We sell spare parts for robotic mowers online, to owners and small workshops. We need a 24 V brushless blade motor with its blade mount fitted, to replace worn motors in an existing mower.

1. 20,000 a year, at a works cost under 35 euros for everything in the box.
2. 0.37 N m at 3,500 rpm, either way round, from a supply of 180 W; 0.9 N m for 3 s. It mows without pause in a closed chassis in air of 40 °C, for 3,000 hours.
3. The mower's three-phase bridge limits current to 18 A for 3 s. It expects three 5 V position signals, 120 electrical degrees apart, and a 10k temperature sensor.
4. Two control boards are in use. One mates with a 4-way plug of 4.2 mm pitch and a two-row 6-way of 3 mm. The other takes a 3-way of 7.92 mm and a single-row 6-way of 2.54 mm. One stocked item must fit both.
5. The blade weighs 0.5 kg (0.0049 kg m²) and must stop within 2 s.
6. Strikes at the blade's centre: 200 N upward or sideways.
7. The deck is 3 mm thick. It takes a 22 mm pilot and four M5 screws from below on a 55 mm circle. The blade seats 17 mm below the motor's mounting face, on an 11 mm boss 2 mm high, with an M5 centre screw or four M4 on 33 or 22 mm.
8. Room above the deck: 80 mm across, 110 mm high, one side open for leads. Mass: at most 1.3 kg.
9. Wet grass and hose spray from below; the chassis must stay dry.
10. It must survive a 1 m drop in its carton. Customers fit it with a screwdriver and hex keys. Our workshop must be able to renew the shaft's sealing and the sensor electronics without pulling a bearing.
11. The maker is a small-motor works. Its casting and moulding tools open in one line, without side cores, and its final assembly line does no soldering.

The designer's answer:

**What the deck and the blade settle**

The deck fixes the mounting face, the pilot, the screw circle and the blade's height. The rated point is 0.37 N m × 367 rad/s = 136 W. The harder cases are a 0.9 N m peak, a 200 N strike on a blade that overhangs its bearing, and heat in a chassis without airflow.

**Torque without gears**

A small fast motor with a reduction would save copper, but every strike would pass through its teeth. I drive the blade directly.

An outer rotor would be shorter. Its bearings would sit inside the stator, perhaps 25 mm apart, and a sideways strike would load the front one with 200 × 48/25 = 384 N. An inner rotor lets me put a bearing at each end, 63.4 mm apart.

The rotor is 29 mm across and 40 mm long. Rated torque asks for a shear of 0.37/(2 × 26.4 cm³) = 7 kPa at its surface, which is reasonable for neodymium without a fan. Ferrite magnets would be cheaper. At roughly 0.35 T in the gap instead of 0.9 T, they would need a stack of about 100 mm, and the other parts already take 56 mm of the 110 mm height.

**Six teeth and four poles**

Six teeth carry one coil each: 20 turns of two 0.8 mm wires, needle-wound in place. The copper section is 1.0 mm², so 7.5 A gives 7.5 A/mm². Opposite coils are in series and the phases meet in a star.

I estimate 0.052 N m per ampere hot, to be tested. With 0.02 N m of drag, rated torque takes 0.39/0.052 = 7.5 A, and 18 A gives 0.94 N m, or 0.92 at the shaft. At 3,500 rpm the back-EMF is 0.052 × 367 = 19 V, which leaves about 5 V for resistance and commutation.

Both cores are 80 stamped sheets of 0.5 mm M400-50A. One moulded insulator serves both stator ends, because its pegs and fork are symmetrical about one axis. That saves a mould.

**Magnets that stay on**

Four arcs, 2.7 mm thick, are glued between nibs of the core. At 4,000 rpm each 12 g arc pulls outward with 0.012 × 0.0129 × 419² = 27 N. On 530 mm² of glue that is 0.05 MPa, where a structural adhesive bears several MPa even hot. A 0.2 mm stainless sleeve, rolled over a brass ring at each end, is there for a chipped or loosened magnet. It leaves an air gap of 0.5 mm.

**A strike's way into the frame**

The blade face lies 23 mm ahead of the front bearing's middle. A 200 N side strike loads that bearing with 200 × 86.4/63.4 = 273 N and the rear one with 73 N. Under the front bearing the 10 mm shaft sees 200 × 23/98 mm³ = 47 MPa. The circlip's groove sees 200 × 19/87 = 44 MPa, or about 130 MPa with a notch factor of 3, low for quenched and tempered 420 stainless, which yields above 500 MPa.

The front bearing is a 6000. With a 608 there, the hub seat would shrink to about 7 mm, and the M5 centre thread would leave 1 mm of wall with no depth for flats.

The front bearing is fixed both ways. The blade's weight goes through the shaft's collar to a shoulder in the flange. An upward strike goes through the shaft circlip, the bearing and the bore circlip. A parcel drop takes the same paths. Warm aluminium grows away from the steel ring, so the ring is bonded in its seat.

The rear 608 floats, preloaded by a wave washer. An O-ring keeps its outer ring from creeping.

**Grass outside, hub removable**

The 41 mm hub can't pass the deck's bore, so the fitter must take it off. A press fit would need a puller. I use a sliding 9 mm seat and two M4 set screws at 90 degrees, on sunk flats that lock it both ways round and along the shaft.

The flange's pilot runs 1.5 mm deep in a groove of the hub, with 0.5 mm gaps. This labyrinth keeps most spray off a double-lip FKM seal behind it. The seal runs on a hardened 9.8 mm land and comes out forwards once the hub is off.

A 0.5 mm gasket of NBR rubber seals the flange to the deck and covers the tie screws' pockets. It is an unbroken ring: a slit would let it go on with the hub in place, but would rely on clamping to keep water out, and the hub comes off for fitting anyway. Its notches for the deck screws open at the rim, so water that crept past a screw would reach the chassis. Four bonded sealing washers, 9 mm across, come in the box and go under the screws' heads.

**Timing that survives a repair**

Sensors among the coil ends could read the rotor magnets directly, but changing them would mean opening the motor. I put three Hall sensors and the thermistor on a board over the shaft's rear end, facing a small four-pole ring magnet. Once the sensor leads' tie is cut, the board comes off with the cap, one plug and two screws. Cast keys in both end castings enter the insulators' forks, so stator and board stay in line.

**A frame at this price**

At 20,000 a year a flange milled from bar would waste most of its metal and minutes of machine time. The flange and rear shield are die-cast in A380, and only their fits, grooves, seating faces and screw holes are machined. All their cast features draw along the shaft.

Between them sits a plain steel tube with a 0.735 mm wall. Three M3 × 65 screws clamp the frame. With 1 kN in each, friction holds 3,000 × 0.1 × 0.0285 = 8.6 N m.

The rear cap is moulded in PA6-GF30.

**Leads for two boards**

Three 1.5 mm² phase leads and six sensor leads leave sideways through a split rubber grommet. It sits in a notch that is wider inside, so a pull tightens it. The motor's own plugs fit the first control board. A separate adapter, with a ferrite on its power branch, fits the second. The 18 A limit is 18 × √(2/3) = 15 A rms in a phase, so the power contacts are rated 20 A.

**Building and opening it**

1. The stator is wound, its phase leads soldered, varnished and pressed into the shell.
2. The rotor is built with its rear bearing and sensor magnet.
3. The front bearing is bonded into the flange and the rotor pressed through it. The shaft circlip and seal follow.
4. The stator is guided over the rotor on a jig, because the magnets pull it sideways.
5. The rear shield goes on and the tie screws are tightened.
6. Hub, grommet bed, board, sensor plug, grommet and cap follow. Nothing is soldered at this stage.

**Check against the brief**

- Cost: not costed; the whole box must be priced against 35 euros before release. Die castings, the plain tube, the shared insulator and the short neodymium stack serve it.
- 0.37 N m at 3,500 rpm either way round, and 0.9 N m peak: to be tested. The peak has only 2% in hand, so it too needs more torque per ampere, as the stop does below. I estimate 155 W of input against 180 W.
- Heat: to be tested. I expect a case near 100 °C and a winding near 115 °C. The board's connector is listed at 105 °C, to be confirmed with its maker, so the controller must cut current back when the thermistor passes 105 °C.
- 3,000 hours: the front bearing's fatigue life meets it, with (4,600/273)³ million turns, or about 23,000 h, even under a constant side load. The seal and the bearings' hot grease are to be tested.
- Signals and 10k thermistor: not shown, since the board's sensors and circuit aren't drawn. They must be designed before release, then tested. Both control boards' plugs: met, with 4.2 and 3 mm pitch on the motor, 7.92 and 2.54 mm on the adapter.
- Blade stop in 2 s: missed, for want of margin. 0.0049 × 367/0.9 = 2.0 s at the peak torque asked for, and 1.9 s at the estimated 0.94 N m. That is too close for a blade that a hand may reach, so before release the motor must get more braking torque from the same 18 A, and still reach 3,500 rpm. The model doesn't have this yet. More turns raise torque and back-EMF alike: 22 instead of 20 would stop the blade in 1.7 s, but in a cold motor the back-EMF would be 0.057 × 1.1 × 367 = 23 V, which leaves only 1 V for resistance and commutation. Turns and stack have to be worked out together, from the torque per ampere of a measured motor.
- 200 N strikes: met at the blade's centre, in shaft and bearings. The sums for a sideways strike are above; 200 N upward is about a tenth of the front bearing's static rating of 1.96 kN. An upward strike at the blade's tip also bends the shaft, and is to be tested.
- Deck and blade interfaces: met, with a 22 mm pilot, four M5 on 55 mm, the blade's face 17 mm down, an 11 × 2 mm boss, a centre M5, and four M4 on 33 and on 22 mm.
- Room: met. The motor stands 95.9 mm above the mounting face, over the cap's screw heads, and is 70 mm across measured as twice the radius at the sensor leads' tie. The phase leads use the open side.
- Mass: met by estimate, 1.08 kg with leads.
- Dry chassis: to be tested. The gasket has no slit, and the four sealing washers close the way past the deck screws, where its notches open at the rim.
- 1 m drop: to be tested in the carton.
- Hand tools, and renewal of seal and board: met. The hub's set screws take a 2 mm hex key, cap and board a screwdriver, and both bearings stay in place.
- No side cores, no soldering in final assembly: met. Castings, cap and insulators draw along the shaft, the grommet along its leads; the board arrives soldered.

design.py (build123d, millimetres) builds the pieces and their assembly, and ends with product, the parts list, where each made piece names the folder of its shop programs. Its other words: bodies: what moves as one, the first standing still; joins: how the copies of a body hold; joints: a tree, each at 0 in the pose drawn; flexible: thin and springy; cables: drawn only; order: each copy with the way it comes from, and how far; show: about six seconds of the product at work; stands: false if it is held, hung or bolted down; mounted: what a wall, door or bench holds; set: formed after fitting; beside: lies by the product; part_of: the larger machine; in_place: wound, tied or threaded where it sits; yearly: how many are made in a year; spec: the ratings, loads, sizes and flows of such a product; drives: what moves each axis; tools: tool points with their payload; tolerances: datums, sizes and fits that matter, by piece. Part 1 of 2:

FILE: design.py
"""Blade motor of a robotic lawn mower: brushless, 24 V, 3,500 rpm, with hub, gasket, sealing washers and adapter harness.

The motor's own z runs along the shaft, from the mounting face toward the rear.
"""

import functools
import math

from build123d import *


# Metric threads: diameter, pitch, tap drill
M2_5, M3, M4, M5 = (2.5, 0.45, 2.05), (3, 0.5, 2.5), (4, 0.7, 3.3), (5, 0.8, 4.2)
M3_CLEAR, M5_CLEAR = 3.4, 5.5
M2_5_HEAD, M3_HEAD = (5, 2.1), (5.6, 2.4)  # ISO 7045
COUNTERSINK = 0.35  # a side, beyond the thread
EDGE = 0.3  # broken edges and lead-ins

# Die castings
DRAFT_OUT, DRAFT_IN, DRAFT_POCKET = 1, 2, 3
FACE_STOCK, BORE_STOCK = 0.6, 0.35
CAST_FILLET, POST_FILLET = 1.2, 0.8

# Flange
FLANGE_D, FLANGE_L = 62, 25
FLANGE_WALL, FLANGE_BORE = 3.5, 55.4
PILOT_D, PILOT_H = 22, 6.5  # centres the motor in the deck's bore and fills the gasket's hole
MOUNTS, MOUNT_CIRCLE, MOUNT_ANGLE = 4, 55, 45
MOUNT_TAPPED, MOUNT_DRILLED = 9, 10.8
MOUNT_BOSS_D = 8
MOUNT_LEAD_D, MOUNT_LEAD_L = 3.4, 8  # cored ahead of the drill
TIES, TIE_CIRCLE = 3, 53
TIE_L, TIE_THREAD = 65, 25
POCKET_R, POCKET_DEPTH, POCKET_SPLAY, POCKET_CORNER = 3.1, 4, 10, 2.2
POCKET_BOSS_D, POCKET_BOSS_L = 9.4, 7
FLUTE_R = 1.8  # the tie screws' way along the wall
RIB_W, RIB_FILLET = 2, 2
RIB_DIP_R, RIB_DIP = (16.1, 23.2), 2.2  # the ribs stand back from the coils' ends
FRONT_BOSS_D, FRONT_BOSS_L = 31.6, 13.2
REGISTER_L = 4

# Bearings, clips and seal: bore, outside, width
FRONT_BEARING, FRONT_RINGS = (10, 26, 8), (15.1, 15.7)  # 6000-2RS C3, seals and grease for 150 C
REAR_BEARING, REAR_RINGS = (8, 22, 7), (12.5, 13.1)  # 608-2RS C3, likewise
FRONT_BALL, REAR_BALL, RACE_PLAY = 4.76, 3.97, 0.03
SEAL, SEAL_OVER = (10, 18, 4), 0.2  # its rubber jacket stands over the bore
SEAL_Z, SEAL_LIP_D, SEAL_BACK_LIP_D = -SEAL[2], 9.3, 9.6  # its lips when free
SEAL_STOP_D, RING_RELIEF_D, RING_RELIEF = 17, 21.5, 0.5
BORE_CLIP_GROOVE, BORE_CLIP_T = 27.2, 1.2  # DIN 472 - 26
SHAFT_CLIP_GROOVE, SHAFT_CLIP_T = 9.6, 1  # DIN 471 - 10
CLIP_PLAY = 0.1
WAVE_ID, WAVE_OD, WAVE_T, WAVE_ROOM, WAVE_FREE = 16.5, 21.6, 0.25, 1.6, 2.6  # 33 N, and half that at the loosest stack-up
WAVE_DRAWN = WAVE_ROOM + 0.3  # drawn a little into both its seats, not at its free height
FRONT_BEARING_Z = 2
FRONT_SEAT_D = FRONT_BEARING[1] + 0.02  # the bond line of a retaining compound for 175 C, which holds the outer ring hot and cold
CREEP_RING, CREEP_GROOVE = (21.5, 1.5), (24.5, 2)  # an O-ring, squeezed by 17%, keeps the floating outer ring from walking round
COLLAR_Z = FRONT_BEARING_Z + FRONT_BEARING[2]

# Hub
HUB_D, HUB_L, HUB_GAP = 41, 12, 5
BOSS_D, BOSS_H = 11, 2
BLADE_HOLES, BLADE_TURN = 4, 18  # turned from the set screws, which pass between them
BLADE_CIRCLES = ((33, BLADE_TURN), (22, BLADE_TURN + 45))  # circle and turn of each set of M4
BLADE_TAPPED, BLADE_DRILLED = 7, 8.2
HUB_BORE, HUB_BORE_L, HUB_LEAD, HUB_PLAY = 9, 9, 0.5, 0.02  # H7 on f6: it slides off, so that the pilot can enter the deck
SET_ANGLES, SET_Z, SET_L, SET_MOUTH = (0, 90), -10, 10, (4.2, 5)  # two M4 set screws, which about balance what their holes take away
MAZE_GAP, MAZE_DEPTH = 0.5, 2  # the pilot's end runs in a groove of the hub, which keeps grass and spray off the seal
MAZE_D = (SEAL[1] - 2 * MAZE_GAP, PILOT_D + 2 * MAZE_GAP)

# Shell and stator
BODY_D, BODY_END = 58, 64.5
SHELL_BORE = 56.4
REGISTER_PLAY, STATOR_FIT = 0.05, 0.08
SHELL_D = BODY_D - REGISTER_PLAY - STATOR_FIT  # the thin shell swells by the stator's fit
SPIGOT_D = SHELL_BORE - REGISTER_PLAY
STACK_Z = FLANGE_L - REGISTER_L
SHELL_L = BODY_END - STACK_Z
SHEET_T, SHEETS = 0.5, 80  # both cores are stacked to their height within 0.3, by a sheet more or less
STACK_L = SHEET_T * SHEETS
STATOR_D, STATOR_BORE, TEETH = SHELL_BORE + STATOR_FIT, 30, 6
TOOTH_W, SHOE_AT, YOKE_AT, YOKE_FLAT = 7.2, 16.2, 23, 17.4
SLOT_OPENING, SLOT_CORNER, TIE_NOTCH_W = 2.6, 0.5, 3.6
LINER_T, LINER_PLAY, LINER_BEND, LINER_OVER = 0.25, 0.05, 0.3, 0.6  # film; it stands over both ends of the stack
LINED = LINER_T + LINER_PLAY
CAP_T, CAP_EDGE, GUARD_H, GUARD_T, LINER_REBATE = 1.6, 0.8, 7.2, 1.2, 0.8  # the insulator's tooth caps and coil guards
PEG_ANGLES, PEG_AT, PEG_D, PEG_HOLE, PEG_L, PEG_EAR = (60, -60), 25, 1.9, 2, 3, (3.4, 1)  # the insulators fit the stack one way only
KEY_ANGLE, KEY_W, KEY_R, KEY_AT, KEY_LEAD = 180, 2, 24.4, 1.5, 0.5  # a cast key in the flange and one in the rear shield
FORK_GAP, FORK_T, FORK_R = 2.4, 1.2, 25.9  # the insulators' forks take these keys, and so clock all three within 0.3 degrees
TURNS, WIRE_D, COIL_BUILD = 20, 0.8, 5.5  # two wires in hand, six layers

# Rotor
KNURL = 0.05  # its ground crests stand so far over the bores that are pressed on it
CORE_BORE, CORE_D, NIB_W, NIB_H, NIB_CORNER = 11, 23, 4.4, 0.6, 0.3
POLES, MAGNET_T, MAGNET_L, GLUE = 4, 2.7, 39.4, 0.05
MAGNET_SPAN = 67  # within 1 degree: at this span the magnets' edges cancel each other's cogging
MAGNET_D = CORE_D + 2 * (GLUE + MAGNET_T)
SLEEVE_D, SLEEVE_WALL, SLEEVE_LIP = 29, 0.2, 1.2  # air gap 0.5
THRUST_D, THRUST_T = SLEEVE_D - 2 * SLEEVE_WALL - 0.04, 1.5  # they centre the sleeve
COLLAR_D, REAR_SHOULDER_D, TAIL_D = 13, 10.5, 6
SHAFT_TAPPED, SHAFT_DRILLED = 8, 10  # M5 for the blade's centre screw
FLAT_AT, FLAT_L = 3.9, 4.4  # sunk flats, whose shoulders keep the set screws from sliding off
LAND_D, LAND_END = SEAL[0] - 0.2, -0.3  # the seal's hardened land; the bearing passes over it without touching
SEAL_LEAD, CENTRE_D = 1, 2.5
JOURNAL_FIT, TAIL_FIT = 0.006, 0.027  # k5, and s6 in the carrier's H6, which stays tight when the brass is hot
SENSOR_RING = (10, 16, 3)
CARRIER_D, CARRIER_FLANGE = 14, 1  # clear of the wave washer

# Rear shield, measured from its shoulder
SHIELD_L = 20
SPIGOT_L, SPIGOT_BORE, SPIGOT_GAP = 2.5, 52.8, 6.6
REAR_BOSS_D, REAR_BOSS_AT = 28, 1
END_WALL_AT, END_WALL_T = 10, 2.5
SHAFT_HOLE = SENSOR_RING[1] + 1  # the shield comes off over the sensor ring
RIM_BORE, RIM_D, RIM_H = 51, 53.8, 1.5  # centres the cap
TIE_BOSS_D, TIE_BOSS_AT, TIE_TAPPED, TIE_DRILLED = 5.2, 24.1, 7.5, 9
EXIT_ANGLE = 195
WINDOW_R, WINDOW_SPAN = (16, 23.3), 64
POSTS, POST_SPAN, POST_TURN, POST_D, POST_TOP = 2, 35, 90, 5, 16.5  # for the board, turned from the exit
CAP_SCREWS, CAP_CIRCLE, CAP_TURN, CAP_BOSS_D = 3, 40, 60, 5.6
SHIELD_END_R = BODY_D / 2 - SHIELD_L * math.tan(math.radians(DRAFT_OUT))
REAR_BEARING_Z = BODY_END + END_WALL_AT - WAVE_ROOM - REAR_BEARING[2]
CREEP_AT = REAR_BEARING_Z + REAR_BEARING[2] / 2 - BODY_END
LABEL_AT, LABEL_W, LABEL_T, LABEL_SPAN, LABEL_PITCH, LABEL_ANGLE, LABEL_CORNER = 1.5, 12, 0.15, 58, 59, 211, 1.5
STRAP_W, STRAP_T, STRAP_BITE = 2.5, 1.1, 0.1  # the ties are drawn so far into the leads' insulation

# Cap, board and leads
COVER_L, COVER_WALL, COVER_EDGE = 9, 1.6, 3
COVER_BOSS_D = 6.4
STRAP_SEAT_R, STRAP_SEAT_W, BEAD_H, BEAD_W = SHIELD_END_R - 0.25, 2.8, 0.75, 1  # the lead tie's groove
CAP_SCREW_L, BOARD_SCREW_L = 16, 6
BOARD_D, BOARD_T, BOARD_EAR, BOARD_SCREW_HOLE = 30, 1.6, 8, 2.7
HEADER_AT, HEADER_HOLE, HEADER_L, CONTACT_H, BOARD_PLUG_OUT = 5.5, 0.75, 6.25, 2.4, 2.2  # JST PH, side entry
HALL_R, HALL_TURN = 6.8, 225
HALL_ANGLES = [HALL_TURN - 120 / (POLES / 2) * k for k in range(3)]  # 120 electrical degrees apart, each in line with a slot
BOARD_Z = BODY_END + POST_TOP
SENSOR_H, SENSOR_GAP = 1.8, 1
PHASE_LEADS, PHASE_D, PHASE_PITCH, PHASE_AT, PHASE_BEND = 3, 2.3, 2.9, 14.8, 7
SIGNAL_LEADS, SIGNAL_D, SIGNAL_PITCH, SIGNAL_AT, SIGNAL_BEND = 6, 1.3, 2, 18, 4.2
GROMMET_W, GROMMET_IN, GROMMET_WEDGE, GROMMET_SQUEEZE = 14, 24.3, 15, 1  # the cap's pad squeezes it by 12% from end to end
STOP_T, STOP_L = 1.3, 4.5  # two cast ribs behind the grommet's corners
LEAD_GRIP = 0.85  # the grommet's holes over the leads' diameters
PAD_W, SADDLE_AT = GROMMET_W - 1, SHIELD_END_R + SIGNAL_BEND - SIGNAL_D / 2  # the pad runs on outside as a saddle under the sensor leads
PHASE_TIE_TURN = 42  # its place on the leads' bend, back from the grommet

# Gasket
GASKET_D, GASKET_T, GASKET_HOLE, GASKET_NOTCH = 60, 0.5, 22.2, 6.4
SEALING_WASHER = (5.7, 9, 1)  # bore, outside, width; one under each deck screw's head, as the gasket's notches open at its rim

# Plugs and ferrite
MICRO_PITCH, MINI_PITCH, RED_PITCH, FLAT_PITCH = 3, 4.2, 7.92, 2.54
FERRITE_D, FERRITE_BORE, FERRITE_L = 16.5, 8, 29

ROLL, ROTOR_TURN = 70, 11

SHAFT_TIP = -HUB_GAP - HUB_BORE_L
SHAFT_END = BOARD_Z - SENSOR_H - SENSOR_GAP
CARRIER_Z = SHAFT_END - SENSOR_RING[2] - CARRIER_FLANGE
CORE_SEAT = (STACK_Z - THRUST_T, STACK_Z + STACK_L + THRUST_T)
ON_BASE = (Align.CENTER, Align.CENTER, Align.MIN)
FROM_LEFT = (Align.MIN, Align.CENTER)
TURNED = Rot(180, 0, 0)


def slope(length, degrees):
    return length * math.tan(math.radians(degrees))


def polar(radius, degrees):
    return radius * math.cos(math.radians(degrees)), radius * math.sin(math.radians(degrees))


def outline(*corners, plane=Plane.XY):
    """A sketch through corners (u, v), or (u, v, radius) where they are rounded."""
    with BuildSketch(plane) as drawn:
        with BuildLine():
            Polyline([corner[:2] for corner in corners], close=True)
        make_face()
        for u, v, radius in (corner for corner in corners if len(corner) == 3):
            fillet(drawn.vertices().sort_by_distance((u, v, 0))[0], radius)
    return drawn.sketch


def section(*corners):
    """Half of a round piece's section, through corners (r, z)."""
    return outline(*corners, plane=Plane.XZ)


def tapped_hole(thread, tapped, drilled=None):
    """A countersunk tapped hole from z = 0 upward, with the drilled end beyond the thread."""
    r, core = thread[0] / 2, thread[2] / 2
    end = [(core, tapped), (core, drilled), (0, drilled)] if drilled else [(0, tapped)]
    with BuildPart() as hole:
        revolve(section((0, 0), (r + COUNTERSINK, 0), (r, COUNTERSINK), (r, tapped), *end), Axis.Z)
    return hole.part


def drafted_post(d, top, foot, draft):
    """A boss that is d across at z = top, and widens to a fillet on the floor at z = foot."""
    r, under = d / 2 + slope(abs(foot - top), draft), foot + math.copysign(0.5, foot - top)
    with BuildPart() as post:
        revolve(section((0, top), (d / 2, top), (r, foot, POST_FILLET), (r + POST_FILLET, foot), (r + POST_FILLET, under), (0, under)), Axis.Z)
    return post.part


# ---------------------------------------------------------------- frame


@functools.cache
def screw_pocket():
    """The room for a tie screw's head, open to the flange's face and rim."""
    centre, rim = TIE_CIRCLE / 2, FLANGE_D / 2
    x, y = polar(POCKET_R, 90 + POCKET_SPLAY)
    start = (centre + x, y)
    corner = (rim - 1, y + slope(rim - 1 - start[0], POCKET_SPLAY))
    mouth = (corner[0] + 1.2, corner[1] + 3)
    with BuildPart() as pocket:
        with BuildSketch(Plane.XY.offset(POCKET_DEPTH)):
            with BuildLine():
                ThreePointArc(start, (centre - POCKET_R, 0), (start[0], -start[1]))
                for side in (1, -1):
                    FilletPolyline([(u, side * v) for u, v in (start, corner, mouth)], radius=POCKET_CORNER)
                Polyline(mouth, (rim + 3, mouth[1]), (rim + 3, -mouth[1]), (mouth[0], -mouth[1]))
            make_face()
        extrude(amount=-POCKET_DEPTH - 1, taper=-DRAFT_POCKET)
    return pocket.part


def stator_key(wall, length):
    """A rib along a casting's wall, which enters an insulator's fork at z = 0."""
    half = KEY_W / 2
    with BuildPart() as key:
        extrude(outline((KEY_R, -half), (wall, -half), (wall, half), (KEY_R, half)), amount=length, dir=(0, 0, 1), taper=-DRAFT_IN)
        chamfer(key.edges().group_by(Axis.Z)[0], KEY_LEAD)
    return key.part


@functools.cache
def flange_room():
    """What the die's core hollows out: the bearing's and the windings' room, and four pockets between ribs and bosses."""
    shoulder, register = STACK_Z + FACE_STOCK, BODY_D / 2 - BORE_STOCK - 0.1
    seat, floor, wall = FRONT_BEARING[1] / 2 - BORE_STOCK, FRONT_BEARING_Z + FACE_STOCK, FLANGE_BORE / 2
    with BuildPart() as flute:
        revolve(section((0, POCKET_BOSS_L), (FLUTE_R, POCKET_BOSS_L, 0.6), (FLUTE_R + slope(FLANGE_L - POCKET_BOSS_L, DRAFT_IN), FLANGE_L), (0, FLANGE_L)), Axis.Z)
    with BuildPart() as room:
        with BuildSketch(Plane.XY.offset(FRONT_BOSS_L)):
            Circle(wall - 0.6)
            Circle(FRONT_BOSS_D / 2, mode=Mode.SUBTRACT)
            with PolarLocations(TIE_CIRCLE / 2, TIES):
                Circle(POCKET_BOSS_D / 2, mode=Mode.SUBTRACT)
            with PolarLocations(MOUNT_CIRCLE / 2, MOUNTS, MOUNT_ANGLE):
                Circle(MOUNT_BOSS_D / 2, mode=Mode.SUBTRACT)
            with PolarLocations(0, MOUNTS, MOUNT_ANGLE):
                Rectangle(MOUNT_CIRCLE / 2, RIB_W, align=FROM_LEFT, mode=Mode.SUBTRACT)
            # the key's foot
            with PolarLocations(KEY_R - 0.8, 1, KEY_ANGLE):
                RectangleRounded(wall - KEY_R + 2, KEY_W + 1.6, 1, align=FROM_LEFT, mode=Mode.SUBTRACT)
            offset(amount=-RIB_FILLET)
            offset(amount=RIB_FILLET)
        extrude(amount=FLANGE_WALL - FRONT_BOSS_L, taper=DRAFT_POCKET)
        fillet(room.edges().group_by(Axis.Z)[0], POST_FILLET)
        revolve(section(
            (0, floor), (seat - slope(FRONT_BOSS_L - floor, DRAFT_IN), floor, POST_FILLET), (seat, FRONT_BOSS_L),
            (RIB_DIP_R[0], FRONT_BOSS_L), (RIB_DIP_R[0] + 0.8, FRONT_BOSS_L - RIB_DIP, POST_FILLET), (RIB_DIP_R[1] - 0.4, FRONT_BOSS_L - RIB_DIP, POST_FILLET), (RIB_DIP_R[1], FRONT_BOSS_L),
            (wall, FRONT_BOSS_L, 0.5), (wall + slope(shoulder - FRONT_BOSS_L, DRAFT_IN), shoulder), (register, shoulder), (register + slope(REGISTER_L + 1, DRAFT_POCKET), FLANGE_L + 1), (0, FLANGE_L + 1)), Axis.Z)
        with PolarLocations(TIE_CIRCLE / 2, TIES):
            add(flute.part)
    return room.part


@functools.cache
def flange_casting():
    """The flange as it leaves the die, which parts at the mounting face."""
    r, pilot, tip = FLANGE_D / 2, PILOT_D / 2 + BORE_STOCK, -PILOT_H - FACE_STOCK
    mouth = SEAL[1] / 2 - BORE_STOCK
    with BuildPart() as casting:
        revolve(section(
            (mouth, tip), (pilot, tip), (pilot + slope(PILOT_H, DRAFT_POCKET), -FACE_STOCK, 0.8), (r + slope(FACE_STOCK, DRAFT_OUT), -FACE_STOCK),
            (r - slope(FLANGE_L, DRAFT_OUT), FLANGE_L, 0.5), (mouth - slope(FLANGE_L - tip, DRAFT_POCKET), FLANGE_L)), Axis.Z)
        add(flange_room(), mode=Mode.SUBTRACT)
        with PolarLocations(0, 1, KEY_ANGLE), Locations(Pos(0, 0, STACK_Z - KEY_AT) * TURNED):
            add(stator_key(BODY_D / 2, STACK_Z - KEY_AT - FRONT_BOSS_L + 0.5))
        with PolarLocations(0, TIES):
            add(screw_pocket(), mode=Mode.SUBTRACT)
        with PolarLocations(MOUNT_CIRCLE / 2, MOUNTS, MOUNT_ANGLE), Locations((0, 0, -FACE_STOCK)):
            Cone(MOUNT_LEAD_D / 2, MOUNT_LEAD_D / 2 - slope(MOUNT_LEAD_L, DRAFT_POCKET), MOUNT_LEAD_L, align=ON_BASE, mode=Mode.SUBTRACT)
    return casting.part


def make_flange():
    r, pilot, seal, seat, register = FLANGE_D / 2, PILOT_D / 2, SEAL[1] / 2, FRONT_SEAT_D / 2, BODY_D / 2
    groove, groove_end = BORE_CLIP_GROOVE / 2, COLLAR_Z + BORE_CLIP_T + CLIP_PLAY
    relief, seal_stop = FRONT_BEARING_Z - RING_RELIEF, SEAL_Z + SEAL[2]
    with BuildPart() as flange:
        add(flange_casting())
        # mounting face and pilot
        revolve(section((0, -PILOT_H - 2), (r + 1, -PILOT_H - 2), (r + 1, 1 + EDGE), (r - EDGE, 0), (pilot, 0), (pilot, EDGE - PILOT_H), (pilot - EDGE, -PILOT_H), (0, -PILOT_H)), Axis.Z, mode=Mode.SUBTRACT)
        # seal bore, bearing seat and circlip groove
        revolve(section(
            (0, -PILOT_H), (seal + EDGE, -PILOT_H), (seal, 2 * EDGE - PILOT_H), (seal, seal_stop), (SEAL_STOP_D / 2, seal_stop), (SEAL_STOP_D / 2, relief),
            (RING_RELIEF_D / 2, relief), (RING_RELIEF_D / 2, FRONT_BEARING_Z), (seat, FRONT_BEARING_Z), (seat, COLLAR_Z), (groove, COLLAR_Z), (groove, groove_end),
            (seat, groove_end), (seat, FRONT_BOSS_L - EDGE), (seat + EDGE, FRONT_BOSS_L), (0, FRONT_BOSS_L)), Axis.Z, mode=Mode.SUBTRACT)
        # register for the shell
        revolve(section((0, STACK_Z), (register, STACK_Z), (register, FLANGE_L - EDGE), (register + EDGE, FLANGE_L), (0, FLANGE_L)), Axis.Z, mode=Mode.SUBTRACT)
        with PolarLocations(MOUNT_CIRCLE / 2, MOUNTS, MOUNT_ANGLE):
            add(tapped_hole(M5, MOUNT_TAPPED, MOUNT_DRILLED), mode=Mode.SUBTRACT)
        with PolarLocations(TIE_CIRCLE / 2, TIES):
            Cylinder(M3_CLEAR / 2, POCKET_BOSS_L + 0.5, align=ON_BASE, mode=Mode.SUBTRACT)
    return flange.part


def make_shell():
    out, bore = SHELL_D / 2, SHELL_BORE / 2
    with BuildPart() as shell:
        revolve(section((bore, 0), (out - EDGE, 0), (out, EDGE), (out, SHELL_L), (bore + EDGE, SHELL_L), (bore, SHELL_L - 2 * EDGE)), Axis.Z)
    return shell.part


@functools.cache
def lead_notch():
    """The grommet's seat: a wedge, wider inside, so that a pull on the leads only tightens it; two shoulders take a push."""
    far = BODY_D / 2 + 2
    half = lambda x: GROMMET_W / 2 + slope(BODY_D / 2 - x, GROMMET_WEDGE)
    side = [(GROMMET_IN - 3, GROMMET_W / 2), (GROMMET_IN, GROMMET_W / 2), (GROMMET_IN, half(GROMMET_IN)), (far, half(far))]
    with BuildPart() as notch:
        extrude(outline(*[(x, -y) for x, y in side], *reversed(side), plane=Plane.XY.offset(END_WALL_AT + END_WALL_T)), amount=SHIELD_L, dir=(0, 0, 1), taper=-DRAFT_IN)
    return notch.part


@functools.cache
def spigot_gap():
    """Where the spigot stands back from a tie screw."""
    with BuildPart() as gap:
        with BuildSketch():
            with Locations((TIE_CIRCLE / 2 + 3, 0)):
                Rectangle(16, SPIGOT_GAP)
        extrude(amount=-SPIGOT_L - 1, taper=-2 * DRAFT_POCKET)
    return gap.part


@functools.cache
def shield_casting():
    """The rear shield as it leaves the die, which parts at the shoulder."""
    r, spigot, boss, seat = BODY_D / 2, SHELL_BORE / 2 + BORE_STOCK, REAR_BOSS_D / 2, REAR_BEARING[1] / 2 - BORE_STOCK
    back, floor, top = END_WALL_AT + END_WALL_T, END_WALL_AT - FACE_STOCK, SHIELD_L + RIM_H
    key_tip = STACK_Z + STACK_L + KEY_AT - BODY_END
    with BuildPart() as casting:
        revolve(section(
            (SPIGOT_BORE / 2, -SPIGOT_L), (spigot, -SPIGOT_L), (spigot + 0.1, -FACE_STOCK), (r + slope(FACE_STOCK, DRAFT_OUT), -FACE_STOCK), (SHIELD_END_R, SHIELD_L),
            (RIM_D / 2, SHIELD_L), (RIM_D / 2 - 0.1, top, 0.4), (RIM_BORE / 2, top, 0.4), (RIM_BORE / 2 - slope(top - back, DRAFT_IN), back, CAST_FILLET),
            (SHAFT_HOLE / 2, back), (SHAFT_HOLE / 2 + slope(back - floor, DRAFT_POCKET), floor), (seat - slope(floor - REAR_BOSS_AT, DRAFT_IN + 0.2), floor, 0.8), (seat, REAR_BOSS_AT), (boss, REAR_BOSS_AT, 0.8),
            (boss + slope(END_WALL_AT - REAR_BOSS_AT, DRAFT_IN), END_WALL_AT, CAST_FILLET), (SPIGOT_BORE / 2 - slope(END_WALL_AT + SPIGOT_L, DRAFT_IN), END_WALL_AT, CAST_FILLET)), Axis.Z)
        with BuildSketch(Plane.XY.offset(-FACE_STOCK / 2)):
            with PolarLocations(TIE_BOSS_AT, TIES):
                RectangleRounded(TIE_BOSS_D - 1.5, TIE_BOSS_D, 1.8, align=FROM_LEFT)
        extrude(amount=END_WALL_AT + 1, taper=-DRAFT_IN)
        with PolarLocations(0, 1, KEY_ANGLE), Locations((0, 0, key_tip)):
            add(stator_key(SPIGOT_BORE / 2 + 1, END_WALL_AT - key_tip + 0.5))
        with PolarLocations(0, TIES):
            add(spigot_gap(), mode=Mode.SUBTRACT)
        with PolarLocations(POST_SPAN / 2, POSTS, EXIT_ANGLE + POST_TURN):
            add(drafted_post(POST_D, POST_TOP, back, DRAFT_POCKET))
        with PolarLocations(CAP_CIRCLE / 2, CAP_SCREWS, EXIT_ANGLE + CAP_TURN):
            add(drafted_post(CAP_BOSS_D, SHIELD_L, back, DRAFT_IN))
        # stops for the grommet
        with BuildSketch(Plane.XY.offset(SIGNAL_AT)):
            with PolarLocations(GROMMET_IN - STOP_T, 1, EXIT_ANGLE):
                RectangleRounded(2 * STOP_T, GROMMET_W + 2 * STOP_L, 0.5, align=FROM_LEFT)
        extrude(amount=back - SIGNAL_AT - 0.5, taper=-DRAFT_IN)
        # window and notch for the leads
        with BuildSketch(Plane.XY.offset(END_WALL_AT - 0.1)) as window:
            Circle(WINDOW_R[1])
            Circle(WINDOW_R[0], mode=Mode.SUBTRACT)
            add(outline((0, 0), polar(BODY_D, EXIT_ANGLE - WINDOW_SPAN / 2), polar(BODY_D, EXIT_ANGLE + WINDOW_SPAN / 2)), mode=Mode.INTERSECT)
            fillet(window.vertices(), 2)
        extrude(amount=END_WALL_T + 0.2, dir=(0, 0, 1), taper=-2 * DRAFT_POCKET, mode=Mode.SUBTRACT)
        with PolarLocations(0, 1, EXIT_ANGLE):
            add(lead_notch(), mode=Mode.SUBTRACT)
    return casting.part


def make_rear_shield():
    spigot, seat, r = SPIGOT_D / 2, REAR_BEARING[1] / 2, BODY_D / 2 + 1
    with BuildPart() as shield:
        add(shield_casting())
        # spigot and shoulder
        revolve(section((spigot - EDGE, -SPIGOT_L), (r, -SPIGOT_L), (r, 0), (spigot, 0), (spigot, EDGE - SPIGOT_L)), Axis.Z, mode=Mode.SUBTRACT)
        # seat of the floating bearing and its wave washer
        revolve(section((0, REAR_BOSS_AT), (seat + EDGE, REAR_BOSS_AT), (seat, REAR_BOSS_AT + EDGE), (seat, END_WALL_AT), (0, END_WALL_AT)), Axis.Z, mode=Mode.SUBTRACT)
        with Locations((0, 0, CREEP_AT)):
            Cylinder(CREEP_GROOVE[0] / 2, CREEP_GROOVE[1], mode=Mode.SUBTRACT)
        with PolarLocations(TIE_CIRCLE / 2, TIES):
            add(tapped_hole(M3, TIE_TAPPED, TIE_DRILLED), mode=Mode.SUBTRACT)
        with PolarLocations(POST_SPAN / 2, POSTS, EXIT_ANGLE + POST_TURN), Locations(Pos(0, 0, POST_TOP) * TURNED):
            add(tapped_hole(M2_5, POST_TOP - END_WALL_AT), mode=Mode.SUBTRACT)
        with PolarLocations(CAP_CIRCLE / 2, CAP_SCREWS, EXIT_ANGLE + CAP_TURN), Locations(Pos(0, 0, SHIELD_L) * TURNED):
            add(tapped_hole(M3, SHIELD_L - END_WALL_AT), mode=Mode.SUBTRACT)
    return shield.part


def make_rear_cap():
    """Its x is the way the leads leave. It laps over the shield's rim, and its top has no hollow for water to stand in."""
    r, inner, floor = SHIELD_END_R, SHIELD_END_R - COVER_WALL + 0.05, COVER_L - COVER_WALL
    seat, bead, pad, hole = STRAP_SEAT_W, STRAP_SEAT_R + BEAD_H, PAD_W / 2, M3_CLEAR / 2
    with BuildPart() as room:
        revolve(section((0, 0), (inner + EDGE, 0), (inner, EDGE), (inner - slope(floor, DRAFT_OUT), floor, COVER_EDGE - COVER_WALL), (0, floor)), Axis.Z)
        # the pad that presses on the grommet
        extrude(outline((GROMMET_IN, -pad, 1), (BODY_D, -pad), (BODY_D, pad), (GROMMET_IN, pad, 1)), amount=COVER_L, dir=(0, 0, 1), taper=-DRAFT_OUT, mode=Mode.SUBTRACT)
    with BuildPart() as cap:
        revolve(section(
            (0, 0), (STRAP_SEAT_R - slope(seat, DRAFT_OUT), 0), (STRAP_SEAT_R, seat), (bead, seat), (bead - slope(BEAD_W, DRAFT_POCKET), seat + BEAD_W),
            (r - slope(seat + 2 * BEAD_W, DRAFT_OUT), seat + 2 * BEAD_W), (r - slope(COVER_L, DRAFT_OUT), COVER_L, COVER_EDGE), (0, COVER_L)), Axis.Z)
        add(room.part, mode=Mode.SUBTRACT)
        # saddle, rounded to the leads' bend, and the recess that keeps the wall behind it even
        extrude(outline((GROMMET_IN + 1, 0), (SADDLE_AT - 0.1, 0, 2), (SADDLE_AT, seat), (GROMMET_IN + 1, seat), plane=Plane.XZ), amount=pad - 0.5, both=True)
        near, half = GROMMET_IN + COVER_WALL, pad - COVER_WALL
        extrude(outline((near, -half, 1), (BODY_D, -half), (BODY_D, half), (near, half, 1), plane=Plane.XY.offset(seat)), amount=COVER_L, dir=(0, 0, 1), taper=-DRAFT_OUT, mode=Mode.SUBTRACT)
        with PolarLocations(CAP_CIRCLE / 2, CAP_SCREWS, CAP_TURN):
            add(drafted_post(COVER_BOSS_D, 0, floor, DRAFT_OUT))
            Cone(hole, hole + slope(COVER_L, DRAFT_OUT), COVER_L, align=ON_BASE, mode=Mode.SUBTRACT)
    return cap.part


def grommet_half(low, high):
    """The grommet parts along the phase leads. Its x is the way the leads leave; its z counts from the shield's shoulder."""
    with BuildPart() as grommet:
        add(lead_notch())
        with Locations((0, 0, low)):
            Cylinder(SHIELD_END_R - 0.1, high - low, align=ON_BASE, mode=Mode.INTERSECT)
        split(bisect_by=Plane.YZ.offset(GROMMET_IN))
        with BuildSketch(Plane.YZ):
            with Locations((0, PHASE_AT)), GridLocations(PHASE_PITCH, 0, PHASE_LEADS, 1):
                Circle(round(LEAD_GRIP * PHASE_D, 1) / 2)
            with Locations((0, SIGNAL_AT)), GridLocations(SIGNAL_PITCH, 0, SIGNAL_LEADS, 1):
                Circle(round(LEAD_GRIP * SIGNAL_D, 1) / 2)
        extrude(amount=BODY_D, mode=Mode.SUBTRACT)
    return grommet.part


def make_grommet_bed():
    """The phase leads are laid into it."""
    return grommet_half(END_WALL_AT + END_WALL_T, PHASE_AT)


def make_grommet():
    """It comes on the finished sensor harness, and closes over the phase leads."""
    return grommet_half(PHASE_AT, SHIELD_L + GROMMET_SQUEEZE)


def make_hall_board():
    """Its x is the way the leads leave; its parts face the shaft's end, its header the cap."""
    with BuildPart() as board:
        with BuildSketch():
            Circle(BOARD_D / 2)
            SlotCenterToCenter(POST_SPAN, BOARD_EAR, rotation=POST_TURN)
            with PolarLocations(POST_SPAN / 2, POSTS, POST_TURN):
                Circle(BOARD_SCREW_HOLE / 2, mode=Mode.SUBTRACT)
            with Locations((HEADER_AT, 0)), GridLocations(0, SIGNAL_PITCH, 1, SIGNAL_LEADS):
                Circle(HEADER_HOLE / 2, mode=Mode.SUBTRACT)
        extrude(amount=BOARD_T)
    return board.part


def make_gasket():
    with BuildPart() as gasket:
        with BuildSketch():
            Circle(GASKET_D / 2)
            Circle(GASKET_HOLE / 2, mode=Mode.SUBTRACT)
            with PolarLocations(MOUNT_CIRCLE / 2 + GASKET_NOTCH / 2, MOUNTS, MOUNT_ANGLE):
                SlotCenterToCenter(GASKET_NOTCH, GASKET_NOTCH, mode=Mode.SUBTRACT)
        extrude(amount=GASKET_T)
    return gasket.part


# ---------------------------------------------------------------- stator


def slot_side(inset=0):
    """The corners of one side of a slot, beside the tooth that lies along x: shoe, yoke, and the end of the yoke's flat."""
    tooth = TOOTH_W / 2 + inset
    return [(SHOE_AT + inset, tooth), (YOKE_AT - inset, tooth), (YOKE_AT - inset, YOKE_FLAT / 2 - slope(inset, 90 / TEETH))]


def both_sides(corners):
    """The corners, followed by their mirror image in the middle of the slot."""
    c, s = polar(1, 360 / TEETH)
    return corners + [(c * x + s * y, s * x - c * y, *radius) for x, y, *radius in reversed(corners)]


def opening_edge(x):
    """A point on the edge of the slot's opening, which is also the lane of the winding needle."""
    return x, slope(x, 180 / TEETH) - SLOT_OPENING / 2 / math.cos(math.pi / TEETH)


def slot_outline():
    """A slot with its opening, which runs out into the bore."""
    return both_sides([opening_edge(STATOR_BORE / 2 - 3), *[(*corner, SLOT_CORNER) for corner in (opening_edge(SHOE_AT), *slot_side())]])


def make_stator_lamination():
    with BuildPart() as lamination:
        with BuildSketch():
            Circle(STATOR_D / 2)
            Circle(STATOR_BORE / 2, mode=Mode.SUBTRACT)
            with PolarLocations(0, TEETH):
                add(outline(*slot_outline()), mode=Mode.SUBTRACT)
            with PolarLocations(TIE_CIRCLE / 2 + TIE_NOTCH_W / 2, TIES):
                SlotCenterToCenter(TIE_NOTCH_W, TIE_NOTCH_W, mode=Mode.SUBTRACT)
            with Locations([polar(PEG_AT, angle) for angle in PEG_ANGLES]):
                Circle(PEG_HOLE / 2, mode=Mode.SUBTRACT)
        extrude(amount=SHEET_T)
    return lamination.part


def liner_face(inset, *radius):
    """One face of a slot's liner, from the tip of one shoe round to the tip of the other."""
    return both_sides([(SHOE_AT + inset, opening_edge(SHOE_AT + LINED)[1]), *[(*corner, *radius) for corner in slot_side(inset)]])


def make_slot_liner():
    """One strip, which the winding line cuts and folds as it pushes it in, lines the slot from end to end, and both shoes out to the opening."""
    with BuildPart() as liner:
        extrude(outline(*liner_face(LINER_PLAY, LINER_BEND + LINER_T), *reversed(liner_face(LINED, LINER_BEND))), amount=STACK_L + 2 * LINER_OVER, dir=(0, 0, 1))
    return liner.part


@functools.cache
def liner_rebate():
    """The room for a liner's end, under the insulator."""
    with BuildPart() as rebate:
        extrude(outline(*both_sides([opening_edge(SHOE_AT), *slot_side()])), amount=LINER_REBATE, dir=(0, 0, 1))
    return rebate.part


def yoke_ring(inset):
    """The twelve corners of the slots' backs, all round the stator."""
    x, y = slot_side(inset)[2]
    return [polar(math.hypot(x, y), 360 / TEETH * k + side * math.degrees(math.atan2(y, x))) for k in range(TEETH) for side in (-1, 1)]


def make_end_insulator():
    """Caps the teeth and the liners' ends, and guards the coils out to the slots' openings."""
    shoe, yoke, half = SHOE_AT + LINED, YOKE_AT - LINED, TOOTH_W / 2 + LINED
    guard = [(*opening_edge(shoe - GUARD_T), EDGE), (*opening_edge(shoe), EDGE)]
    with BuildPart() as tooth:
        extrude(outline((-half, 0), (half, 0), (half, CAP_T, CAP_EDGE), (-half, CAP_T, CAP_EDGE), plane=Plane.YZ.offset(shoe - GUARD_T / 2)), amount=yoke - shoe + GUARD_T, dir=(1, 0, 0))
        extrude(outline(*[(x, -y, radius) for x, y, radius in guard], *reversed(guard)), amount=GUARD_H, dir=(0, 0, 1), taper=DRAFT_OUT)
    with BuildPart() as peg:
        extrude(outline((YOKE_AT + EDGE, -PEG_EAR[0] / 2), (PEG_AT + PEG_HOLE / 2, -PEG_EAR[0] / 2, 1), (PEG_AT + PEG_HOLE / 2, PEG_EAR[0] / 2, 1), (YOKE_AT + EDGE, PEG_EAR[0] / 2)), amount=PEG_EAR[1], dir=(0, 0, 1))
        with Locations((PEG_AT, 0, -PEG_L)):
            Cylinder(PEG_D / 2, PEG_L, align=ON_BASE)
        chamfer(peg.edges().sort_by(Axis.Z)[0], EDGE)
    with BuildPart() as insulator:
        extrude(outline(*yoke_ring(LINED - GUARD_T)), amount=GUARD_H, dir=(0, 0, 1), taper=DRAFT_OUT)
        extrude(outline(*yoke_ring(LINED)), amount=GUARD_H, dir=(0, 0, 1), taper=-DRAFT_OUT, mode=Mode.SUBTRACT)
        with PolarLocations(0, TEETH):
            add(tooth.part)
            add(liner_rebate(), mode=Mode.SUBTRACT)
        with Locations([Rot(0, 0, angle) for angle in PEG_ANGLES]):
            add(peg.part)
        # fork for the casting's key
        with BuildSketch():
            with PolarLocations(YOKE_AT + EDGE, 1, KEY_ANGLE), Locations([(0, side * (FORK_GAP + FORK_T) / 2) for side in (1, -1)]):
                Rectangle(FORK_R - YOKE_AT - EDGE, FORK_T, align=FROM_LEFT)
        extrude(amount=GUARD_H, taper=DRAFT_OUT)
    return insulator.part


def make_coil():
    """The winding of the tooth that lies along x; its outer layers stay clear of the needle's lane. Its turns as one body"""
    near, far, inside, outside = SHOE_AT + LINED, YOKE_AT - LINED, TOOTH_W / 2 + LINED, TOOTH_W / 2 + LINED + COIL_BUILD
    tip, back, corner = opening_edge(near)[1], slot_side(LINED)[2][1], LINER_BEND + LINER_PLAY
    with BuildPart() as coil:
        with BuildSketch(Plane.YZ.offset(near)) as path:
            RectangleRounded(2 * inside, STACK_L + 2 * CAP_T, CAP_EDGE)
        layers = outline(
            (near, inside, corner), (far, inside, corner), (far, back, corner), (far - slope(outside - back, 180 / TEETH), outside, corner),
            (near + slope(outside - tip, 360 / TEETH), outside, corner), (near, tip, corner))
        sweep(layers, path.sketch.wire())
    return coil.part


# ---------------------------------------------------------------- rotor


def shaft_seats():
    """The radii that are ground: the hub's seat, the seal's land, the front journal, the core's knurl, the rear journal and the tail."""
    return [d / 2 for d in (HUB_BORE - HUB_PLAY, LAND_D, FRONT_BEARING[0] + JOURNAL_FIT, CORE_BORE + KNURL, REAR_BEARING[0] + JOURNAL_FIT, TAIL_D + TAIL_FIT)]


def shaft_steps():
    """The shaft's outside from the hub's end to the tail, as corners (r, z)."""
    hub, land, front, core, rear, tail = shaft_seats()
    collar, shoulder = COLLAR_D / 2, REAR_SHOULDER_D / 2
    return [
        (hub - EDGE, SHAFT_TIP), (hub, SHAFT_TIP + 0.6), (hub, -HUB_GAP), (land, SEAL_LEAD - HUB_GAP), (land, LAND_END), (front, LAND_END + EDGE), (front, COLLAR_Z),
        (collar, COLLAR_Z), (collar, CORE_SEAT[0]), (core, CORE_SEAT[0]), (core, CORE_SEAT[1]), (shoulder, CORE_SEAT[1] + 1), (shoulder, REAR_BEARING_Z),
        (rear, REAR_BEARING_Z), (rear, CARRIER_Z - 0.6), (rear - EDGE, CARRIER_Z), (tail, CARRIER_Z), (tail, SHAFT_END - 0.6), (tail - EDGE, SHAFT_END)]


def make_shaft():
    with BuildPart() as shaft:
        revolve(section((0, SHAFT_TIP), *shaft_steps(), (0, SHAFT_END)), Axis.Z)
        with BuildSketch(Plane.XY.offset(FRONT_BEARING_Z)):
            Circle(COLLAR_D / 2)
            Circle(SHAFT_CLIP_GROOVE / 2, mode=Mode.SUBTRACT)
        extrude(amount=-SHAFT_CLIP_T - CLIP_PLAY, mode=Mode.SUBTRACT)
        with Locations((0, 0, SHAFT_TIP)):
            add(tapped_hole(M5, SHAFT_TAPPED, SHAFT_DRILLED), mode=Mode.SUBTRACT)
        with Locations([Rot(0, 0, angle) * Pos(FLAT_AT, 0, SET_Z) for angle in SET_ANGLES]):
            Box(HUB_BORE, HUB_BORE, FLAT_L, align=(*FROM_LEFT, Align.CENTER), mode=Mode.SUBTRACT)
        # centre hole, 60 degrees
        revolve(section((0, SHAFT_END), (CENTRE_D / 2, SHAFT_END), (0, SHAFT_END - slope(CENTRE_D / 2, 60))), Axis.Z, mode=Mode.SUBTRACT)
    return shaft.part


def make_rotor_lamination():
    with BuildPart() as lamination:
        with BuildSketch():
            Circle(CORE_D / 2)
            with PolarLocations(0, POLES):
                RectangleRounded(CORE_D / 2 + NIB_H, NIB_W, NIB_CORNER, align=FROM_LEFT)
            Circle(CORE_BORE / 2, mode=Mode.SUBTRACT)
        extrude(amount=SHEET_T)
    return lamination.part


def make_thrust_ring():
    with BuildPart() as ring:
        with BuildSketch():
            Circle(THRUST_D / 2)
            Circle(CORE_BORE / 2, mode=Mode.SUBTRACT)
        extrude(amount=THRUST_T)
    return ring.part


def make_magnet():
    inner, outer = MAGNET_D / 2 - MAGNET_T, MAGNET_D / 2
    with BuildPart() as magnet:
        revolve(section((inner, 0), (outer, 0), (outer, MAGNET_L), (inner, MAGNET_L)), Axis.Z, MAGNET_SPAN)
    return magnet.part


def make_magnet_sleeve():
    """It sits on both thrust rings, and its ends are rolled over them."""
    r, bore, length = SLEEVE_D / 2, SLEEVE_D / 2 - SLEEVE_WALL, STACK_L + 2 * THRUST_T
    lip, bend = r - SLEEVE_LIP, 0.9 * SLEEVE_WALL
    with BuildPart() as sleeve:
        revolve(section(
            (lip, 0), (lip, -SLEEVE_WALL), (r, -SLEEVE_WALL, bend), (r, length + SLEEVE_WALL, bend), (lip, length + SLEEVE_WALL), (lip, length), (bore, length), (bore, 0)), Axis.Z)
    return sleeve.part


def make_ring_carrier():
    bore, hub, flange, end = TAIL_D / 2, SENSOR_RING[0] / 2 - GLUE, CARRIER_D / 2, CARRIER_FLANGE + SENSOR_RING[2]
    with BuildPart() as carrier:
        revolve(section((bore, EDGE), (bore + EDGE, 0), (flange, 0), (flange, CARRIER_FLANGE), (hub, CARRIER_FLANGE), (hub, end), (bore, end)), Axis.Z)
    return carrier.part


def make_hub():
    """Its z counts from the blade's face toward the motor."""
    r, boss, bore, hole, floor = HUB_D / 2, BOSS_D / 2, HUB_BORE / 2, M5_CLEAR / 2, HUB_L - HUB_BORE_L
    with BuildPart() as hub:
        revolve(section(
            (hole, -BOSS_H), (boss - EDGE, -BOSS_H), (boss, EDGE - BOSS_H), (boss, 0), (r - EDGE, 0), (r, EDGE), (r, HUB_L - EDGE), (r - EDGE, HUB_L),
            (bore + HUB_LEAD, HUB_L), (bore, HUB_L - HUB_LEAD), (bore, floor), (hole, floor)), Axis.Z)
        for circle, turn in BLADE_CIRCLES:
            with PolarLocations(circle / 2, BLADE_HOLES, turn):
                add(tapped_hole(M4, BLADE_TAPPED, BLADE_DRILLED), mode=Mode.SUBTRACT)
        with BuildSketch(Plane.XY.offset(HUB_L)):
            Circle(MAZE_D[1] / 2)
            Circle(MAZE_D[0] / 2, mode=Mode.SUBTRACT)
        extrude(amount=-MAZE_DEPTH, mode=Mode.SUBTRACT)
        with Locations([Rot(0, 0, angle) * Pos(r, 0, SET_Z + HUB_GAP + HUB_L) * Rot(0, -90, 0) for angle in SET_ANGLES]):
            Cylinder(SET_MOUTH[0] / 2, SET_MOUTH[1], align=ON_BASE, mode=Mode.SUBTRACT)
            Cylinder(M4[0] / 2, r - FLAT_AT, align=ON_BASE, mode=Mode.SUBTRACT)
    return hub.part


# ---------------------------------------------------------------- bought parts


def plain_ring(bore, outside, width):
    with BuildPart() as ring:
        revolve(section((bore / 2, 0), (outside / 2, 0), (outside / 2, width), (bore / 2, width)), Axis.Z)
    return ring.part


def inner_ring(bearing, rings, ball):
    """With the raceway that the balls run in."""
    with BuildPart() as ring:
        add(plain_ring(bearing[0], rings[0], bearing[2]))
        with Locations((0, 0, bearing[2] / 2)):
            Torus((bearing[0] + bearing[1]) / 4, ball / 2 + RACE_PLAY, mode=Mode.SUBTRACT)
    return ring.part


def outer_ring(bearing, rings, ball):
    r, width = bearing[1] / 2, bearing[2]
    with BuildPart() as ring:
        revolve(section((rings[1] / 2, 0), (r - EDGE, 0), (r, EDGE), (r, width - EDGE), (r - EDGE, width), (rings[1] / 2, width)), Axis.Z)
        with Locations((0, 0, width / 2)):
            Torus((bearing[0] + bearing[1]) / 4, ball / 2)
    return ring.part


def make_front_inner_ring():
    return inner_ring(FRONT_BEARING, FRONT_RINGS, FRONT_BALL)


def make_front_outer_ring():
    return outer_ring(FRONT_BEARING, FRONT_RINGS, FRONT_BALL)


def make_rear_inner_ring():
    return inner_ring(REAR_BEARING, REAR_RINGS, REAR_BALL)


def make_rear_outer_ring():
    return outer_ring(REAR_BEARING, REAR_RINGS, REAR_BALL)


def make_sensor_ring():
    return plain_ring(*SENSOR_RING)


def make_sealing_washer():
    """Its steel ring and the rubber bonded inside it as one body."""
    return plain_ring(*SEALING_WASHER)


def make_bore_circlip():
    r, back, lug, gap = BORE_CLIP_GROOVE / 2, 2.8, 3.8, 5
    with BuildPart() as clip:
        with BuildSketch():
            Circle(r)
            with Locations((back / 4, 0)):
                Circle(r - back * 0.75, mode=Mode.SUBTRACT)
            with Locations((r - lug / 2 - 0.9, 0)), GridLocations(0, gap + lug - 0.4, 1, 2):
                Circle(lug / 2)
                Circle(1, mode=Mode.SUBTRACT)
            Rectangle(2 * r, gap, align=FROM_LEFT, mode=Mode.SUBTRACT)
        extrude(amount=BORE_CLIP_T)
    return clip.part


def make_shaft_circlip():
    r, back, lug, gap = SHAFT_CLIP_GROOVE / 2, 1.8, 3, 1
    with BuildPart() as clip:
        with BuildSketch():
            with Locations((-back / 4, 0)):
                Circle(r + back * 0.75)
            with Locations((r + lug / 2 - 0.3, 0)), GridLocations(0, gap + lug - 0.4, 1, 2):
                Circle(lug / 2)
                Circle(0.75, mode=Mode.SUBTRACT)
            Circle(r, mode=Mode.SUBTRACT)
            Rectangle(2 * r, gap, align=FROM_LEFT, mode=Mode.SUBTRACT)
        extrude(amount=SHAFT_CLIP_T)
    return clip.part


def make_wave_washer():
    """Three waves."""
    rise, middle, wide = (WAVE_DRAWN - WAVE_T) / 2, (WAVE_ID + WAVE_OD) / 4, (WAVE_OD - WAVE_ID) / 2
    with BuildPart() as washer:
        for start in (0, 180):
            for angle in range(start, start + 181, 10):
                x, y = polar(1, angle)
                with BuildSketch(Plane((middle * x, middle * y, WAVE_DRAWN / 2 + rise * math.cos(math.radians(3 * angle))), (x, y, 0), (-y, x, 0))):
                    Rectangle(wide, WAVE_T)
            loft()
    return washer.part


def make_shaft_seal():
    """Its open side, at z = 0, faces the grass, so that water presses the main lip shut. Grease fills the room between the two lips."""
    lip, back_lip, heel, r, wide, wall = SEAL_LIP_D / 2, SEAL_BACK_LIP_D / 2, SEAL[0] / 2 + 0.5, (SEAL[1] + SEAL_OVER) / 2, SEAL[2], 1.2
    with BuildPart() as seal:
        revolve(section(
            (lip, 1), (heel - 0.3, 0.4), (heel + 0.6, 0.4), (heel + 0.8, wide - wall), (r - wall, wide - wall), (r - wall, 0), (r, 0), (r, wide - EDGE), (r - EDGE, wide),
            (heel, wide), (back_lip, wide - 0.4), (back_lip, wide - 0.7), (heel, wide - wall), (heel, 2.2)), Axis.Z)
    return seal.part


def make_creep_ring():
    with BuildPart() as ring:
        Torus(sum(CREEP_RING) / 2, CREEP_RING[1] / 2)
    return ring.part


def make_set_screw():
    """ISO 4026, with its hexagon socket."""
    r, point, key, socket = M4[0] / 2, 0.5, 2, 2.5
    with BuildPart() as screw:
        revolve(section((0, 0), (r, 0), (r, point - SET_L), (r - point, -SET_L), (0, -SET_L)), Axis.Z)
        with BuildSketch():
            RegularPolygon(key / 2, 6, major_radius=False)
        extrude(amount=-socket, mode=Mode.SUBTRACT)
    return screw.part

def pan_screw(thread, length, head_d, head_h):
    """ISO 7045, with its cross recess."""
    r, lead = thread[0] / 2, 0.12 * thread[0]
    with BuildPart() as screw:
        with BuildSketch(Plane.XZ):
            with BuildLine():
                Polyline((0.29 * head_d, head_h), (0, head_h), (0, -length), (r - lead, -length), (r, lead - length), (r, 0), (head_d / 2, 0), (head_d / 2, 0.42 * head_h))
                RadiusArc((head_d / 2, 0.42 * head_h), (0.29 * head_d, head_h), -0.4 * head_d)
            make_face()
        revolve(axis=Axis.Z)
        for plane in (Plane.XZ, Plane.YZ):
            extrude(outline((-0.28 * head_d, head_h), (0.28 * head_d, head_h), (0.3, 0.3 * head_h), (-0.3, 0.3 * head_h), plane=plane), amount=0.06 * head_d, both=True, mode=Mode.SUBTRACT)
    return screw.part


def make_tie_screw():
    return pan_screw(M3, TIE_L, *M3_HEAD)


def make_cap_screw():
    return pan_screw(M3, CAP_SCREW_L, *M3_HEAD)


def make_board_screw():
    return pan_screw(M2_5, BOARD_SCREW_L, *M2_5_HEAD)


def make_label():
    near, far = (BODY_D / 2 - slope(z, DRAFT_OUT) for z in (LABEL_AT, LABEL_AT + LABEL_W))
    with BuildPart() as label:
        revolve(section((near, LABEL_AT), (near + LABEL_T, LABEL_AT), (far + LABEL_T, LABEL_AT + LABEL_W), (far, LABEL_AT + LABEL_W)), Axis.Z, LABEL_SPAN)
        fillet(label.edges().sort_by(SortBy.LENGTH)[:4], LABEL_CORNER)
    return label.part


def drawn_loop(big, small, apart, wide):
    """The outline of a strap drawn round a circle and, further along x, a row of leads that is wide between its outer middles."""
    angle = math.degrees(math.atan2(wide / 2, apart) + math.acos((big - small) / math.hypot(apart, wide / 2)))
    (bx, by), (sx, sy), (mx, my) = polar(big, angle), polar(small, angle), polar(small, angle / 2)
    with BuildSketch() as loop:
        with BuildLine():
            ThreePointArc((bx, by), (-big, 0), (bx, -by))
            for side in (1, -1):
                Line((bx, side * by), (apart + sx, side * (wide / 2 + sy)))
                ThreePointArc(*[(apart + x, side * (wide / 2 + y)) for x, y in ((sx, sy), (mx, my), (small, 0))])
            if wide:
                Line((apart + small, wide / 2), (apart + small, -wide / 2))
        make_face()
    return loop.sketch


def cable_tie(big, small, apart, head_angle, wide=0):
    with BuildPart() as tie:
        extrude(drawn_loop(big + STRAP_T, small + STRAP_T, apart, wide), amount=STRAP_W, dir=(0, 0, 1))
        with BuildPart(Plane.XY.offset(STRAP_W / 2)) as head:
            with PolarLocations(big + 2.1, 1, head_angle):
                Box(4, 4.6, 4.6)
            fillet(head.edges(), 0.8)
        extrude(drawn_loop(big, small, apart, wide), amount=STRAP_W, dir=(0, 0, 1), mode=Mode.SUBTRACT)
    return tie.part


def make_lead_tie():
    """Lies in the cap's groove, and clamps the sensor leads on its saddle."""
    return cable_tie(STRAP_SEAT_R, SIGNAL_D / 2 - STRAP_BITE, SADDLE_AT + SIGNAL_D / 2, head_angle=250, wide=SIGNAL_PITCH * (SIGNAL_LEADS - 1))


def make_phase_tie():
    """Drawn tight on the three phase leads in the shield's window; a pull on them brings it up against the window's edge and the grommet"""
    lead = PHASE_D / 2 - STRAP_BITE
    return cable_tie(lead, lead, PHASE_D * (PHASE_LEADS - 1), head_angle=180)


def make_harness_tie():
    return cable_tie(big=3, small=2.9, apart=5, head_angle=170)


def make_board_header():
    """It stands on z = 0 with its pins on x = 0, and opens toward +x; two windows in its roof take the plug's catches."""
    wide, high, back, mouth, pin, pin_l = 13.9, 4.8, 0.25, (5, 12.1, 3.5), 0.5, 3.4
    along_x = (*FROM_LEFT, Align.CENTER)
    with BuildPart() as header:
        with Locations((back, 0, high / 2)):
            Box(HEADER_L - back, wide, high, align=along_x)
        with Locations((HEADER_L - mouth[0], 0, CONTACT_H)):
            Box(*mouth, align=along_x, mode=Mode.SUBTRACT)
            with Locations((0.5, 0, 0)), GridLocations(0, 4 * SIGNAL_PITCH, 1, 2):
                Box(2.5, 1.6, high, align=(*FROM_LEFT, Align.MIN), mode=Mode.SUBTRACT)
        # keyway
        with Locations((HEADER_L - mouth[0], 0, CONTACT_H)):
            Box(mouth[0], 2.2, high, align=(*FROM_LEFT, Align.MIN), mode=Mode.SUBTRACT)
        with Locations((0, 0, -pin_l)), GridLocations(0, SIGNAL_PITCH, 1, SIGNAL_LEADS):
            Box(pin, pin, pin_l + CONTACT_H, align=ON_BASE)
    return header.part


def make_board_plug():
    """Its wires enter at x = 0 and it mates along -x, with a key and two catches on top."""
    length, wide, high, grip, catch = 7.1, 11.9, 3.3, (BOARD_PLUG_OUT, 13.8, 4.5), 0.45
    back_from = (Align.MAX, Align.CENTER, Align.CENTER)
    with BuildPart() as plug:
        Box(length, wide, high, align=back_from)
        Box(*grip, align=back_from)
        Box(length, 2, grip[2] / 2, align=(Align.MAX, Align.CENTER, Align.MIN))
        with BuildPart(mode=Mode.PRIVATE) as barb:
            extrude(outline((-6.4, high / 2), (-4.3, high / 2), (-4.3, high / 2 + catch), (-5, high / 2 + catch), plane=Plane.XZ), amount=0.6, both=True)
        with GridLocations(0, 4 * SIGNAL_PITCH, 1, 2):
            add(barb.part)
        with GridLocations(0, SIGNAL_PITCH, 1, SIGNAL_LEADS):
            Box(3, SIGNAL_D + 0.2, SIGNAL_D + 0.2, align=back_from, mode=Mode.SUBTRACT)
    return plug.part


# A plug's wires enter at z = 0; it mates along +z, and its latch is on +y.


def receptacle(pitch, columns, wide, high, body_l, length, wire):
    """A two-row crimp receptacle: a body, one silo for each contact, and a rocking latch."""
    silo = pitch - 0.5
    with BuildPart() as housing:
        Box(wide, high, body_l, align=ON_BASE)
        chamfer(housing.edges().filter_by(Axis.Z), 0.4)
        with GridLocations(pitch, pitch, columns, 2):
            Box(silo, silo, length, align=ON_BASE)
            Box(wire + 0.3, wire + 0.3, 3, align=ON_BASE, mode=Mode.SUBTRACT)
            with Locations((0, 0, length - 4)):
                Box(silo - 1.1, silo - 1.1, 4, align=ON_BASE, mode=Mode.SUBTRACT)
        y = high / 2
        extrude(outline((y - 0.1, 4), (y + 1.4, 4), (y + 1.4, 0.5), (y + 2.6, 0.5), (y + 2.4, length - 1.5), (y + 1.4, length), (y + 0.5, length - 1.5), (y + 1.4, length - 1.5), (y + 1.4, 5.5), (y - 0.1, 5.5), plane=Plane.YZ), amount=pitch * 0.6, both=True)
    return housing.part


def shrouded_plug(pitch, columns, wide, high, body_l, length, wire):
    """The receptacle's mate: a body, a shroud with a socket for each silo, and the catch for the latch."""
    with BuildPart() as housing:
        Box(wide - 1, high - 1, body_l, align=ON_BASE)
        with Locations((0, 0, body_l)):
            Box(wide, high, length - body_l, align=ON_BASE)
        chamfer(housing.edges().filter_by(Axis.Z), 0.4)
        with GridLocations(pitch, pitch, columns, 2):
            Box(wire + 0.3, wire + 0.3, 3, align=ON_BASE, mode=Mode.SUBTRACT)
            with Locations((0, 0, body_l + 2)):
                Box(pitch - 0.4, pitch - 0.4, length, align=ON_BASE, mode=Mode.SUBTRACT)
        y = high / 2
        extrude(outline((y - 0.1, length - 4.5), (y + 1.3, length - 4.5), (y + 1.3, length - 3.5), (y - 0.1, length - 1), plane=Plane.YZ), amount=pitch * 0.4, both=True)
    return housing.part


def make_hall_plug():
    return receptacle(MICRO_PITCH, columns=3, wide=9.8, high=8.3, body_l=8, length=14, wire=SIGNAL_D)


def make_phase_plug():
    return receptacle(MINI_PITCH, columns=2, wide=9.6, high=9.6, body_l=10.5, length=19.6, wire=PHASE_D)


def make_adapter_hall_plug():
    return shrouded_plug(MICRO_PITCH, columns=3, wide=9.9, high=7.4, body_l=7, length=16.9, wire=SIGNAL_D)


def make_adapter_phase_plug():
    return shrouded_plug(MINI_PITCH, columns=2, wide=11, high=11, body_l=10, length=23.9, wire=PHASE_D)
